**Background**
Buyers of plain steel bed frames want a headboard that keeps pillows on the bed and supports someone sitting up to read. We want a white, traditional panelled wooden headboard for full and queen beds, sold flat-packed at a low price. Price matters more than refinement.

**Goals**
- Suit low and high beds: two settings, for mattress tops 450 and 610 mm above the floor, using the same pieces. The gap above the mattress is at most 25 mm, and the headboard rises at least 550 mm above the mattress.
- Look finished from the front and side in both settings, with no fastener visible from the front above the mattress.
- Go together in the bedroom with a cross-head screwdriver and one spanner, without glue or clamps.

**Constraints**
- Span a 1,525 mm queen mattress, but be at most 1,850 mm wide. Depth, fastenings included, is at most 100 mm. Mass is at most 26 kg.
- Bolt to the end plates of existing frames, which hold it upright. Plates are up to 5 mm thick and take two 1/4-20 bolts each. Bolt columns are 1,294 mm apart (full) or 1,474 mm (queen); possible rows are 89, 138, 153 and 202 mm above the floor. Judge strength with bolts at 89 and 202 mm.
- In both settings, bear 400 N leaning back at the middle height of the headboard's face, and 250 N pushing or pulling at its top edge, each up to 400 mm off centre. Also bear 250 N lifting at the middle of the top edge and 500 N down on it.
- Dry bedrooms, daily use, head of the bed against a wall.
- 20,000 a year, from a flat-pack furniture shop that saws, drills, routs and paints boards. It has no foil-wrapping or edge-banding line and does no assembly.

---

**What a leaning back does to two legs**

The bed frame holds this headboard only near the floor, so each leg is a cantilever. The worst rated case is the high setting. The middle of the face is then 912 mm up, and the upper bolt is at 202 mm. With legs centred 692 mm either side of the middle, a 400 N lean 400 mm off centre puts 0.79 of itself, 316 N, on the nearer leg.

The bolt columns largely place the legs. A leg centred at 692 mm has the full and queen columns 45 mm either side of its centre line, so one board serves both beds. I make it 178 mm wide and 25 mm thick. The weakest section crosses two 8 mm holes: 316 × 710 / (162 × 25² / 6) = 13.3 MPa.

That settles the material. Particleboard for such legs breaks at about 11 to 14 MPa, and its raw edges need banding, which the shop can't do. MDF of this thickness breaks at 18 MPa or more, and its edges take paint. A 19 mm MDF leg would see 23 MPa and could fail. All the boards are therefore MDF, painted white, which suits dry bedrooms.

**A panelled face without joints to clamp**

A true frame with a panel in grooves needs glued corners and clamps, which the buyer doesn't have. Routing the face from one 31 mm board would turn about 9 kg of each headboard into dust. I choose one plain panel, 1,597 × 602 × 12 mm, with six strips screwed to it from behind. The panel carries the strips, so no corner joint has to be strong.

The 12 mm thickness comes from both ends. The top joint needs 8 mm holes bored into the panel's edge, which leaves 2 mm of skin each side. A 19 mm panel would add 5 kg and take the total to 28 kg, over the limit. Under a central lean the bare panel sees 400 × 1,384 / 4 / (602 × 12² / 6) = 9.6 MPa. It won't break, as such MDF bears 22 MPa, but alone it would bow 400 × 1,384³ / (48 × 3,000 × 86,700) = 85 mm. The strips and the cap have to stiffen it.

Two stiles and two rails are 88 mm wide, and two muntins are 45 mm. Two muntins make three nearly square fields, about 450 or 435 mm wide by 426 mm high; a single muntin would leave two long ones. Stile, rail and muntin are 19, 16 and 13 mm thick. The 3 mm steps make a deliberate shadow line, where nominally flush painted joints would show every small error.

One 22 mm screw serves all six strips. It leaves 5 mm of wood over its tip in a stile, 6 mm in a rail and 3 mm in a muntin. The stile screws lie in 4 mm counterbores because the boards behind must lie flat over them. Two dowels locate the right stile. The rails build off it, and the undowelled left stile closes against their ends, so small length errors don't leave gaps.

**Two heights from one leg**

A second pair of legs would add about 8 kg and bring the headboard to 31 kg. A plain leg with two sets of holes is as strong, but in the high setting it stops 160 mm below the cap and leaves a gap at the side.

I fill that gap with a spacer, 100 × 159.5 mm and as thick as the leg, which stays screwed under each end of the cap. The leg has a notch of 100.5 × 160 mm beside a 77.5 mm tongue. In the low setting the notch faces outward round the spacer and the tongue reaches the cap. For the high setting the legs change sides, and each tongue stands under a spacer. This costs two more pieces and a routed notch, and a joint line remains at the side.

Each leg has eight screw holes, four for each height, and both sets meet the same four holes in the panel. Three outer screws reach the stile; an inner one reaches the lower rail and stops the leg racking. The 50 mm screws enter the stile 13 mm. The rail is thinner, so a 2 mm washer under the inner head holds its tip back to 11 mm, in a 13 mm pilot.

**Holding the cap from below**

Screws driven down through the cap would show, and dowels alone need glue. I use five standard 15 mm cams, 24 mm below the panel's edge, with pins pushed into the cap. Half a turn draws each pin in by up to 1.5 mm. The ramp's slope is at most 0.75 / 5 = 0.15, shallow enough for friction to hold it. The cams lie in one line, about which the cap could rock, so three angle brackets tie it down behind.

The cap is 1,651 × 82 × 19 mm. It overhangs the stiles by 22 mm in front and covers the legs behind. Laid flat, it has ten times the panel's second moment against a lean (873,000 against 86,700 mm⁴), so it stiffens the top edge.

**Making and assembling it**

At 20,000 a year, sawing and CNC drilling suit every piece, with no moulds or dies. The panel is sawn from sheet, drilled from the back and then bored in its top edge. Strips, cap, legs and spacers are crosscut from ripped stock with 1 mm eased edges. Blind pilots keep the visible faces whole. Legs are drilled through and notched in one set-up, so one part turns over to serve either side. Stiles and rails aren't handed either.

Dowels, cams, pins, brackets, screws, washers, bolts and nuts are bought. The frame bolts are 44.5 mm long: leg, 5 mm plate, two washers and lock nut take 42.3 mm.

The buyer fits the dowelled stile, upper rail, muntins, lower rail and left stile, in that order. Pins and loose brackets go on the cap, which is lowered on and locked with the cams; then the brackets are tightened. Spacers and legs follow, and the bed frame last.

**Verdict against the brief**

- Heights: met. The lower edge is at 451 or 611 mm, 1 mm above the stated mattress tops (25 allowed), and the headboard rises 622 mm above them (550 needed).
- Width: met. The frame spans 1,600 mm (1,525 needed) and the cap 1,651 mm (1,850 allowed).
- Depth: met, 84 mm of 100, with the frame bolts' heads at the back.
- Mass: met, about 23 kg of 26 (30 litres of MDF at 0.75 kg/l, plus hardware).
- Bed frames: met for both columns and all four rows.
- Appearance: met. The strips hide every fastener above the mattress, and the spacers close the sides and cover the outer cams.
- Tools: met, with a cross-head driver and a 7/16 in spanner.
- 400 N lean: met on leg strength for a single lean, 13.3 MPa against 18. Daily leaning for hours isn't shown, as MDF weakens under lasting load; the thicker legs below need a creep and fatigue test. The bow of the stiffened panel is to be tested.
- 250 N push: met on leg strength, 197 × 1,020 / 16,875 = 11.9 MPa against 18. The cap's joint, with only 2 mm of panel behind each pin, is to be tested.
- 250 N pull: to be tested. The top leg screw sees about 197 × 611 / 386 = 312 N, and I estimate that it holds 700 N.
- 250 N lift: to be tested at the cams and pins.
- 500 N down: met. One tongue carrying it all sees 500 / (77.5 × 25) = 0.26 MPa; MDF crushes at about 10. In the high setting, one leg's four screws could carry it alone at 125 N each until the spacer closes its 0.5 mm of play.
- Low price: not costed. Boards, machining, paint and bought parts must be priced before release.

The legs are springy. A central 250 N push in the high setting moves the cap 125 × 1,020³ / (3 × 3,000 × 231,800) = 64 mm, and off centre the nearer leg moves about 100 mm, so the headboard needs the wall behind it. A 400 N push at the cap, off centre and in the high setting, would reach 19 MPa and could break a leg; that is beyond the rating, but a sitter leaning on the cap with the bed off the wall could do it and fall. That hazard stays open: the legs and spacers must grow to 30 mm, which gives 316 × 1,020 / (162 × 30² / 6) = 13.3 MPa and adds 1.4 kg, with a deeper cap and longer screws and bolts to suit. The instructions must also tell the buyer to keep the head of the bed against a wall, and not to lean on the headboard while the bed is pulled out. Bolts set closer than the outer rows also press harder on the MDF under their washers, so the instructions must ask for the outer rows, at 89 and 202 mm, wherever the bed's plates offer them; for other pairs that pressure is still to be worked out.

design.py (build123d, millimetres) builds the pieces and their assembly, and ends with product, the parts list, where each made piece names the folder of its shop programs. Its other words: bodies: what moves as one, the first standing still; joins: how the copies of a body hold; order: each copy with the way it comes from, and how far; stands: false if it is held, hung or bolted down; mounted: what a wall, door or bench holds; beside: lies by the product; carries: the load of its use; yearly: how many are made in a year; spec: the ratings, loads, sizes and flows of such a product; turn: leaves its place by turning.

FILE: design.py
"""Flat-pack full/queen panel headboard, in the lower of its two heights."""
from math import atan2, cos, degrees, sqrt

from build123d import *


CLEAR_H = 451  # floor to panel
LIFT = 160  # the high setting raises the panel by this much
FRAME_L, FRAME_H = 1600, 602
STRIP_W = 88  # stiles and rails
STILE_T, RAIL_T = 19, 16
MUNTIN_W, MUNTIN_T, MUNTIN_X = 45, 13, 240
PANEL_T, PANEL_INSET = 12, 1.5
CAP_L, CAP_W, CAP_T = 1651, 82, 19
EDGE_R = 1  # eased long edges of the strips, cap and legs
LEG_W, LEG_T, LEG_X = 178, 25, 692
# A spacer stays under each end of the cap, where it covers the outer cam. Low setting: it fills a notch
# in the leg. High setting: the legs change sides, and the tongue beside each notch stands under it
SPACER_W, SPACER_PLAY, NOTCH_R = 100, 0.5, 5
SPACER_L, SPACER_X = LIFT - SPACER_PLAY, LEG_X + (LEG_W - SPACER_W) / 2
NOTCH_X = LEG_W / 2 - SPACER_W - SPACER_PLAY
TOP = CLEAR_H + FRAME_H
PANEL_L = FRAME_L - 2 * PANEL_INSET
RAIL_L = FRAME_L - 2 * STRIP_W
MUNTIN_L = FRAME_H - 2 * STRIP_W
STILE_X = (FRAME_L - STRIP_W) / 2
RAIL_ROWS = (STRIP_W / 2, FRAME_H - STRIP_W / 2)
SIDES = (-1, 1)

# Bed frame face: columns 1294 (full) and 1474 (queen) apart, for 1/4-20 bolts
BOLT_D, BOLT_PITCH = 8, 90
BOLT_HEIGHTS = (89, 138, 153, 202)
WASHER_D, WASHER_BORE, WASHER_T = 25.4, 7.1, 2  # 1/4 x 1 in
NUT_AF, NUT_H, HEX_H, COLLAR_D = 11.1, 8.3, 5.7, 10.5  # 1/4-20 with a nylon ring
# Each bolt passes leg, two washers, a frame plate of up to 5 and its nut with a thread to spare.
# Until the bed frame is there, the four sets lie ready on the floor behind the legs
READY_XS, READY_Y, READY_BOLT_Y = (-70, -30), 60, 130

# Screws, No. 10 and No. 6, and the 1/4-20 bolt: diameter, length, head diameter, head height
TRIM_SCREW = (4.8, 22, 11.4, 3)
LEG_SCREW = (4.8, 50, 11.4, 3)
BRACKET_SCREW = (3.5, 13, 6.6, 2.9)
FRAME_BOLT = (6.35, 44.5, 14.5, 3.8)
WOOD_PITCH, UNC_PITCH = 2.1, 1.27
CLEARANCE_D, PILOT_D, SMALL_PILOT_D = 5.5, 3.5, 2.5
CBORE_D, CBORE_DEPTH = 14, 4  # the heads under the legs lie sunk
STILE_PILOT, RAIL_PILOT, MUNTIN_PILOT, CAP_PILOT = 15.5, 13, 10.5, 12  # depths
DOWEL_D, DOWEL_L, DOWEL_DEPTH = 6.35, 25.4, 14.5  # 1/4 x 1 in
GRIP = 0.1  # dowel flutes, sleeve ribs and cam barbs are drawn as bedded into the board

# Cam fitting: standard 15 mm bore, 24 mm from the edge, 8 mm pin hole
CAM_D, CAM_ROW, PIN_HOLE_D, SOCKET_DEPTH = 15, 24, 8, 12
CAM_L, CAM_PLAY, BARB_L = 11.5, 0.2, 3
RAMP_R, RAMP_OFFSET = 5, 0.75  # half a turn draws the pin in by twice the offset
SHANK_D = PIN_HOLE_D - CAM_PLAY  # the sleeved shank fills its hole and locates the cap like a dowel
SHANK_L, SHANK_LEAD, NECK_D, HEAD_D, HEAD_L = 16, 1, 3, 5.6, 2.5
SLOT_W, GATE_W = NECK_D + CAM_PLAY, HEAD_D + 2 * CAM_PLAY
CROSS_L, CROSS_W, CROSS_DEPTH = 8, 1.4, 2
BRACKET_L, BRACKET_W, BRACKET_T, BRACKET_HOLE_D = 25, 15, 2, 4.5
BRACKET_HOLE = BRACKET_L - BRACKET_W / 2

# Hidden holes: x from the middle, rows down from the panel's top edge
STILE_ROWS = (88, 344, 536)
DOWEL_ROWS = (152, 472)
SPACER_ROW = 56  # the spacers' screws, into the stiles
MOUNT_ROWS = (216, 376, 568)  # the legs' outer screws, into the stiles
MOUNT_X = 624  # the legs' inner screws, into the thinner lower rail: a washer holds each tip back
RAIL_X, MUNTIN_PITCH = 560, 320
OUTER_CAM_X, INNER_CAM_X = 752, 432
MIDDLE_X = 16  # the middle cam and bracket stand either side of the centre
RAIL_XS = (-RAIL_X, -MUNTIN_X, MUNTIN_X, RAIL_X)
CAM_XS = (-OUTER_CAM_X, -INNER_CAM_X, MIDDLE_X, INNER_CAM_X, OUTER_CAM_X)
BRACKET_XS = (-RAIL_X, -MIDDLE_X, RAIL_X)

STILE_SCREWS = [(s * STILE_X, row) for s in SIDES for row in STILE_ROWS]
RAIL_SCREWS = [(x, row) for row in RAIL_ROWS for x in RAIL_XS]
MUNTIN_SCREWS = [(s * MUNTIN_X, (FRAME_H + k * MUNTIN_PITCH) / 2) for s in SIDES for k in SIDES]
DOWELS = [(STILE_X, row) for row in DOWEL_ROWS]
CAMS = [(x, CAM_ROW) for x in CAM_XS]
BRACKETS = [(x, BRACKET_HOLE) for x in BRACKET_XS]
MOUNTS = [*[(STILE_X, row) for row in MOUNT_ROWS], (MOUNT_X, RAIL_ROWS[1])]  # the same at both heights
OUTER_SCREWS = [(s * STILE_X, row) for s in SIDES for row in MOUNT_ROWS]
INNER_SCREWS = [(s * MOUNT_X, RAIL_ROWS[1]) for s in SIDES]
SPACER_SCREWS = [(s * STILE_X, SPACER_ROW) for s in SIDES]
PANEL_HOLES = RAIL_SCREWS + MUNTIN_SCREWS + OUTER_SCREWS + INNER_SCREWS + SPACER_SCREWS

STILE_PILOTS = [(0, row) for row in (SPACER_ROW, *STILE_ROWS, *MOUNT_ROWS)]
STILE_DOWELS = [(0, row) for row in DOWEL_ROWS]
RAIL_PILOTS = [(x, 0) for x in (-MOUNT_X, *RAIL_XS, MOUNT_X)]
MUNTIN_PILOTS = [(0, k * MUNTIN_PITCH / 2) for k in SIDES]
CAP_SOCKETS = [(x, PANEL_T / 2) for x in CAM_XS]
CAP_PILOTS = [(x, PANEL_T + BRACKET_HOLE) for x in BRACKET_XS]
LOW_HOLES = [(x - LEG_X, row) for x, row in MOUNTS]
HIGH_HOLES = [(LEG_X - x, row - LIFT) for x, row in MOUNTS]
BOLT_HOLES = [(s * BOLT_PITCH / 2, TOP - h) for s in SIDES for h in BOLT_HEIGHTS]
SPACER_HOLE = (STILE_X - SPACER_X, SPACER_ROW)
SET_XS = [s * LEG_X + x for s in SIDES for x in READY_XS]

FROM_TOP = (Align.CENTER, Align.MIN)  # upright boards are drawn with y running down


def make_panel():
    """One board behind all three fields; z = 0 is its front."""
    with BuildPart() as panel:
        with BuildSketch():
            Rectangle(PANEL_L, FRAME_H, align=FROM_TOP)
        extrude(amount=PANEL_T)
        with Locations(Plane.XY.offset(PANEL_T)):
            with Locations(STILE_SCREWS):
                CounterBoreHole(CLEARANCE_D / 2, CBORE_D / 2, CBORE_DEPTH)
            with Locations(PANEL_HOLES):
                Hole(CLEARANCE_D / 2)
            with Locations(BRACKETS):
                Hole(SMALL_PILOT_D / 2)
            with Locations(DOWELS):
                Hole(DOWEL_D / 2)
            with Locations(CAMS):
                Hole(CAM_D / 2)
        with Locations(Plane.XZ), Locations(CAP_SOCKETS):
            Hole(PIN_HOLE_D / 2, CAM_ROW)
    return panel.part


def make_stile():
    """Drilled along its centre line, so it serves either end; z = 0 is its back."""
    with BuildPart() as stile:
        with BuildSketch():
            Rectangle(STRIP_W, FRAME_H, align=FROM_TOP)
        extrude(amount=-STILE_T)
        fillet(stile.edges().filter_by(Axis.Y), EDGE_R)
        with Locations(STILE_PILOTS):
            Hole(PILOT_D / 2, STILE_PILOT)
        with Locations(STILE_DOWELS):
            Hole(DOWEL_D / 2, DOWEL_DEPTH)
    return stile.part


def make_rail():
    """Upper or lower rail; the lower one's end pilots take the legs' inner screws."""
    with BuildPart() as rail:
        with BuildSketch():
            Rectangle(RAIL_L, STRIP_W)
        extrude(amount=-RAIL_T)
        fillet(rail.edges().filter_by(Axis.X), EDGE_R)
        with Locations(RAIL_PILOTS):
            Hole(PILOT_D / 2, RAIL_PILOT)
    return rail.part


def make_muntin():
    with BuildPart() as muntin:
        with BuildSketch():
            Rectangle(MUNTIN_W, MUNTIN_L)
        extrude(amount=-MUNTIN_T)
        fillet(muntin.edges().filter_by(Axis.Y), EDGE_R)
        with Locations(MUNTIN_PILOTS):
            Hole(PILOT_D / 2, MUNTIN_PILOT)
    return muntin.part


def make_cap():
    """Centred over the panel's front face, with eased edges; z = 0 is its underside."""
    with BuildPart() as cap:
        with BuildSketch(Plane.YZ):
            RectangleRounded(CAP_W, CAP_T, EDGE_R, align=(Align.CENTER, Align.MIN))
        extrude(amount=CAP_L / 2, both=True)
        with Locations(CAP_SOCKETS):
            Hole(PIN_HOLE_D / 2, SOCKET_DEPTH)
        with Locations(CAP_PILOTS):
            Hole(SMALL_PILOT_D / 2, CAP_PILOT)
    return cap.part


def make_leg():
    """Drilled straight through for both heights, so it turns over for the other side; z = 0 is its middle."""
    with BuildPart() as leg:
        with BuildSketch():
            Rectangle(LEG_W, TOP, align=FROM_TOP)
        extrude(amount=LEG_T / 2, both=True)
        fillet(leg.edges().filter_by(Axis.Y), EDGE_R)
        with BuildSketch(), Locations((NOTCH_X, LIFT)):  # notch, relieved for the spacer's corner
            Rectangle(LEG_W, LIFT, align=(Align.MIN, Align.MAX))
            Circle(NOTCH_R, align=(Align.MIN, Align.CENTER))
        extrude(amount=LEG_T / 2, both=True, mode=Mode.SUBTRACT)
        with Locations(BOLT_HOLES):
            Hole(BOLT_D / 2)
        with Locations(LOW_HOLES + HIGH_HOLES):
            Hole(CLEARANCE_D / 2)
    return leg.part


def make_spacer():
    """Carries the leg's outer edge on up to the cap, at either height."""
    with BuildPart() as spacer:
        with BuildSketch():
            Rectangle(SPACER_W, SPACER_L, align=FROM_TOP)
        extrude(amount=LEG_T / 2, both=True)
        fillet(spacer.edges().filter_by(Axis.Y), EDGE_R)
        with Locations(SPACER_HOLE):
            Hole(CLEARANCE_D / 2)
    return spacer.part


def make_dowel():
    with BuildPart() as dowel:
        with BuildSketch():
            Circle((DOWEL_D + GRIP) / 2)
        extrude(amount=DOWEL_L)
        chamfer(dowel.edges().filter_by(GeomType.CIRCLE), DOWEL_D / 8)
    return dowel.part


def make_cam():
    """As locked, with the pin coming from -y; z = 0 is the pin's axis."""
    with BuildPart() as cam:
        with BuildSketch(Plane.XY.offset(PANEL_T / 2)):
            Circle((CAM_D - CAM_PLAY) / 2)
        extrude(amount=-CAM_L)
        with BuildSketch(Plane.XY.offset(PANEL_T / 2)):  # the rim's barbs as one band
            Circle((CAM_D + GRIP) / 2)
        extrude(amount=-BARB_L)
        with BuildSketch(), Locations((0, RAMP_OFFSET)):  # eccentric ramp
            Circle(RAMP_R)
        extrude(amount=GATE_W / 2, both=True, mode=Mode.SUBTRACT)
        with BuildSketch(), Locations((GATE_W / 2, 0)):  # slot for the neck, over half a turn
            Rectangle(CAM_D, CAM_D, align=(Align.MAX, Align.CENTER))
        extrude(amount=SLOT_W / 2, both=True, mode=Mode.SUBTRACT)
        with BuildSketch(Plane.XY.offset(GATE_W / 2)):  # gate that passes over the head
            Rectangle(GATE_W, CAM_D, align=(Align.CENTER, Align.MIN))
        extrude(amount=-CAM_L, mode=Mode.SUBTRACT)
        with BuildSketch(Plane.XY.offset(PANEL_T / 2)):  # cross recess
            Rectangle(CROSS_L, CROSS_W)
            Rectangle(CROSS_W, CROSS_L)
        extrude(amount=-CROSS_DEPTH, mode=Mode.SUBTRACT)
    return cam.part


def make_cam_pin():
    """Steel pin and plastic sleeve as one solid, pushed to the floor of its socket (above z = 0)"""
    bearing = (HEAD_D**2 - SLOT_W**2) / 4  # the head bears on the ramp beside the cam's slot
    shoulder = CAM_ROW + RAMP_OFFSET - sqrt(RAMP_R**2 - bearing)
    with BuildPart() as pin:
        for d, start, end in ((PIN_HOLE_D + GRIP, -SOCKET_DEPTH, 0), (SHANK_D, 0, SHANK_L),
                              (NECK_D, SHANK_L, shoulder), (HEAD_D, shoulder, shoulder + HEAD_L)):
            with BuildSketch(Plane.XY.offset(-start)):
                Circle(d / 2)
            extrude(amount=start - end)
        shank_end = pin.edges().filter_by_position(Axis.Z, -SHANK_L, -SHANK_L)
        chamfer(shank_end.sort_by(SortBy.RADIUS)[-1], SHANK_LEAD)
    return pin.part


def make_bracket():
    """One flange under the cap (z = 0), one on the panel (y = 0)."""
    with BuildPart() as bracket:
        for plane, way in ((Plane.XY, -1), (Plane.XZ.reverse(), 1)):
            with BuildSketch(plane):
                Rectangle(BRACKET_W, BRACKET_HOLE, align=(Align.CENTER, Align.MIN))
                with Locations((0, BRACKET_HOLE)):
                    Circle(BRACKET_W / 2)
                    Circle(BRACKET_HOLE_D / 2, mode=Mode.SUBTRACT)
            extrude(amount=way * BRACKET_T)
        fillet(bracket.edges().filter_by(Axis.X).sort_by_distance((0, 0, 0))[0], BRACKET_T)
    return bracket.part


def make_domed_screw(d, length, head_d, head_h, pointed=True):
    tip_r, tip_l = (d / 10, 0.8 * d) if pointed else (0.4 * d, d / 10)
    with BuildPart() as screw:
        with BuildSketch(Plane.XZ):
            Polygon((0, -length), (tip_r, -length), (d / 2, tip_l - length), (d / 2, 0),
                    (head_d / 2, 0), (head_d / 2, head_h), (0, head_h), align=None)
        revolve(axis=Axis.Z)
        fillet(screw.edges().sort_by(Axis.Z)[-1], head_h / 2)
        with BuildSketch(Plane.XY.offset(head_h)):  # cross recess
            Rectangle(d, d / 5)
            Rectangle(d / 5, d)
        extrude(amount=-head_h / 2, mode=Mode.SUBTRACT)
    return screw.part


def make_washer():
    with BuildPart() as washer:
        with BuildSketch():
            Circle(WASHER_D / 2)
        extrude(amount=WASHER_T)
        Hole(WASHER_BORE / 2)
    return washer.part


def make_lock_nut():
    """Bears with z = 0; the collar holds the nylon ring."""
    with BuildPart() as nut:
        with BuildSketch():
            RegularPolygon(NUT_AF / 2, 6, major_radius=False)
        extrude(amount=-HEX_H)
        with BuildSketch():
            Circle(COLLAR_D / 2)
        extrude(amount=-NUT_H)
        Hole(FRAME_BOLT[0] / 2)
    return nut.part


def behind(x, row, depth=0):
    """A place on the panel: across, down from its top edge, and back from its front face."""
    return Pos(x, depth, TOP - row) * Rot(X=-90)


def lying(x, y):
    """A frame bolt on the floor, resting on its head's rim and its end."""
    d, length, head_d, _ = FRAME_BOLT
    tilt = atan2((head_d - d) / 2, length - d / 10)
    return Pos(x, y, head_d / 2 * cos(tilt)) * Rot(X=degrees(tilt) - 90)


if __name__ == "__main__":
    panel, stile, rail, muntin = make_panel(), make_stile(), make_rail(), make_muntin()
    cap, leg, spacer = make_cap(), make_leg(), make_spacer()
    dowel, cam, cam_pin, bracket = make_dowel(), make_cam(), make_cam_pin(), make_bracket()
    trim_screw, bracket_screw = make_domed_screw(*TRIM_SCREW), make_domed_screw(*BRACKET_SCREW)
    leg_screw, frame_bolt = make_domed_screw(*LEG_SCREW), make_domed_screw(*FRAME_BOLT, pointed=False)
    washer, lock_nut = make_washer(), make_lock_nut()
    leg_back = PANEL_T + LEG_T
    assembly = Compound(children=[
        behind(0, 0) * panel,  # Panel-1
        *[behind(s * STILE_X, 0) * stile for s in SIDES],  # Stile
        *[behind(0, row) * rail for row in RAIL_ROWS],  # Rail
        *[behind(s * MUNTIN_X, FRAME_H / 2) * muntin for s in SIDES],  # Muntin
        Pos(Z=TOP) * cap,  # Cap-1
        behind(-LEG_X, 0, PANEL_T + LEG_T / 2) * Rot(Y=180) * leg,  # Leg-1
        behind(LEG_X, 0, PANEL_T + LEG_T / 2) * leg,  # Leg-2
        behind(-SPACER_X, 0, PANEL_T + LEG_T / 2) * Rot(Y=180) * spacer,  # Spacer-1
        behind(SPACER_X, 0, PANEL_T + LEG_T / 2) * spacer,  # Spacer-2
        *[behind(*at, -DOWEL_DEPTH) * dowel for at in DOWELS],  # Dowel
        *[behind(*at, PANEL_T - CBORE_DEPTH) * trim_screw for at in STILE_SCREWS],  # Trim screw
        *[behind(*at, PANEL_T) * trim_screw for at in RAIL_SCREWS + MUNTIN_SCREWS],  # Trim screw
        *[Pos(*at, TOP) * cam_pin for at in CAP_SOCKETS],  # Cam pin
        *[behind(*at, PANEL_T / 2) * cam for at in CAMS],  # Cam
        *[Pos(x, PANEL_T, TOP) * bracket for x in BRACKET_XS],  # Bracket
        *[Pos(*at, TOP - BRACKET_T) * Rot(X=180) * bracket_screw for at in CAP_PILOTS],  # Bracket screw
        *[behind(*at, PANEL_T + BRACKET_T) * bracket_screw for at in BRACKETS],  # Bracket screw
        *[behind(*at, leg_back) * leg_screw for at in SPACER_SCREWS + OUTER_SCREWS],  # Leg screw
        *[behind(*at, leg_back + WASHER_T) * leg_screw for at in INNER_SCREWS],  # Leg screw
        *[behind(*at, leg_back) * washer for at in INNER_SCREWS],  # Washer
        *[Pos(x, READY_Y, k * WASHER_T) * washer for k in (0, 1) for x in SET_XS],  # Washer
        *[Pos(x, READY_Y, 2 * WASHER_T) * Rot(X=180) * lock_nut for x in SET_XS],  # Lock nut
        *[lying(x, READY_BOLT_Y) * frame_bolt for x in SET_XS],  # Frame bolt
    ])


def copies(name, first, last):
    return [f"{name}-{n}" for n in range(first, last + 1)]


def put(names, way, travel=60):
    return {"put": names, "from": way, "travel": travel}


def threaded(name, d, length, pitch, male=True):
    return {"bought": name, "material": "cold-heading steel C10C", "finish": "zinc steel",
            "threads": [{"male": male, "d": d, "pitch": pitch, "from": [0, 0, 0], "to": [0, 0, -length]}]}


FRONT, BACK, ABOVE, BELOW = [0, -1, 0], [0, 1, 0], [0, 0, 1], [0, 0, -1]
BOARDS = ("Panel", "Stile", "Rail", "Muntin", "Cap", "Leg", "Spacer")

product = {
    "name": "Full/queen panel headboard",
    "yearly": 20000,
    "pieces": {
        **{name: {"folder": name.lower(), "material": "MDF", "finish": "white paint"} for name in BOARDS},
        "Dowel": {"bought": "fluted wood dowel 6.35 x 25.4", "material": "beech", "finish": "beech"},
        "Cam": {"bought": "knock-down cam 15 for 12 mm board", "material": "zinc", "finish": "zinc"},
        # the pin's sleeve is plastic
        "Cam pin": {"bought": "push-in cam pin 24 with 8 mm expanding sleeve",
                    "material": "cold-heading steel C10C", "finish": "zinc steel"},
        "Bracket": {"bought": "angle bracket 25 x 25 x 15 x 2", "material": "steel DC01", "finish": "zinc steel"},
        "Trim screw": threaded("truss-head wood screw 4.8 x 22", *TRIM_SCREW[:2], -WOOD_PITCH),  # No. 10 x 7/8 in
        "Bracket screw": {"bought": "TAPPING 3.5x13"},
        "Leg screw": threaded("truss-head wood screw 4.8 x 50", *LEG_SCREW[:2], -WOOD_PITCH),  # No. 10 x 2 in
        "Frame bolt": threaded("truss-head bolt 1/4-20 x 1-3/4 in", *FRAME_BOLT[:2], UNC_PITCH),
        "Lock nut": threaded("nylon-insert lock nut 1/4-20", FRAME_BOLT[0], NUT_H, UNC_PITCH, male=False),
        "Washer": {"bought": "fender washer 7.1 x 25.4 x 2", "material": "steel DC01", "finish": "zinc steel"},
    },
    # nothing moves in use: the height is changed by screwing each leg on again at the other side
    "bodies": {"headboard": ["Panel-1"]},
    "joins": [
        # a light push fit that only locates the stile; the leg shuts the dowels in
        *[[name, board, "press"] for name in copies("Dowel", 1, 2) for board in ("Stile-2", "Panel-1")],
        # pushed in by hand; the cam's pull then spreads the ribbed sleeve in its socket
        *[[name, "Cap-1", "press"] for name in copies("Cam pin", 1, 5)],
        # no true press fit: a driver turns the cam in its bore, and it stays set by its barbs
        # and by friction on the ramp, wedged behind the pin's head
        *[[name, "Panel-1", "press"] for name in copies("Cam", 1, 5)],
    ],
    "order": [
        {"put": ["Panel-1"]},
        {"group": "dowelled stile", "steps": [{"put": ["Stile-2"]}, put(copies("Dowel", 1, 2), BACK)]},
        put(["@dowelled stile"], FRONT), put(copies("Trim screw", 4, 6), BACK),
        put(["Rail-1"], FRONT), put(copies("Trim screw", 7, 10), BACK),
        put(copies("Muntin", 1, 2), FRONT), put(copies("Trim screw", 15, 18), BACK),
        put(["Rail-2"], FRONT), put(copies("Trim screw", 11, 14), BACK),
        put(["Stile-1"], FRONT), put(copies("Trim screw", 1, 3), BACK),
        {"group": "fitted cap", "steps": [  # the brackets stay a little loose until the cams are locked
            {"put": ["Cap-1"]}, put(copies("Cam pin", 1, 5), BELOW),
            put(copies("Bracket", 1, 3), BELOW), put(copies("Bracket screw", 1, 3), BELOW)]},
        put(["@fitted cap"], ABOVE),
        *[{**put([f"Cam-{n}"], BACK), "turn": {"at": [x, 0, TOP - CAM_ROW], "axis": BACK, "angle": 180}}
          for n, x in enumerate(CAM_XS, 1)],
        put(copies("Bracket screw", 4, 6), BACK),
        put(copies("Spacer", 1, 2), BACK), put(copies("Leg screw", 1, 2), BACK),
        put(copies("Leg", 1, 2), BACK), put(copies("Washer", 1, 2), BACK), put(copies("Leg screw", 3, 10), BACK),
        put(copies("Washer", 3, 6), BACK), put(copies("Washer", 7, 10), BACK),  # set aside
        put(copies("Lock nut", 1, 4), BACK), put(copies("Frame bolt", 1, 4), BACK),
    ],
    "stands": False,
    "mounted": copies("Leg", 1, 2),  # held only at their bolt holes, by the bed frame
    "beside": copies("Frame bolt", 1, 4) + copies("Washer", 3, 10) + copies("Lock nut", 1, 4),
    "carries": [{"on": ["Panel-1"], "newtons": 400, "way": BACK}, {"on": ["Cap-1"], "newtons": 500}],
    "spec": {"size": [1650, None, 1071], "grams": 23000, "loads": [
        # a back leaning on the panel, on one side of the bed
        {"on": "Panel-1", "newtons": 400, "way": BACK, "at": [FRAME_L / 4, 0, TOP - FRAME_H / 2]},
        {"on": "Cap-1", "newtons": 250, "way": BACK, "at": [0, -CAP_W / 2, TOP + CAP_T / 2]},  # pushing
        {"on": "Cap-1", "newtons": 250, "way": FRONT, "at": [0, CAP_W / 2, TOP + CAP_T / 2]},  # pulling
        {"on": "Cap-1", "newtons": 250, "way": ABOVE},  # lifting by the cap
    ]},
}
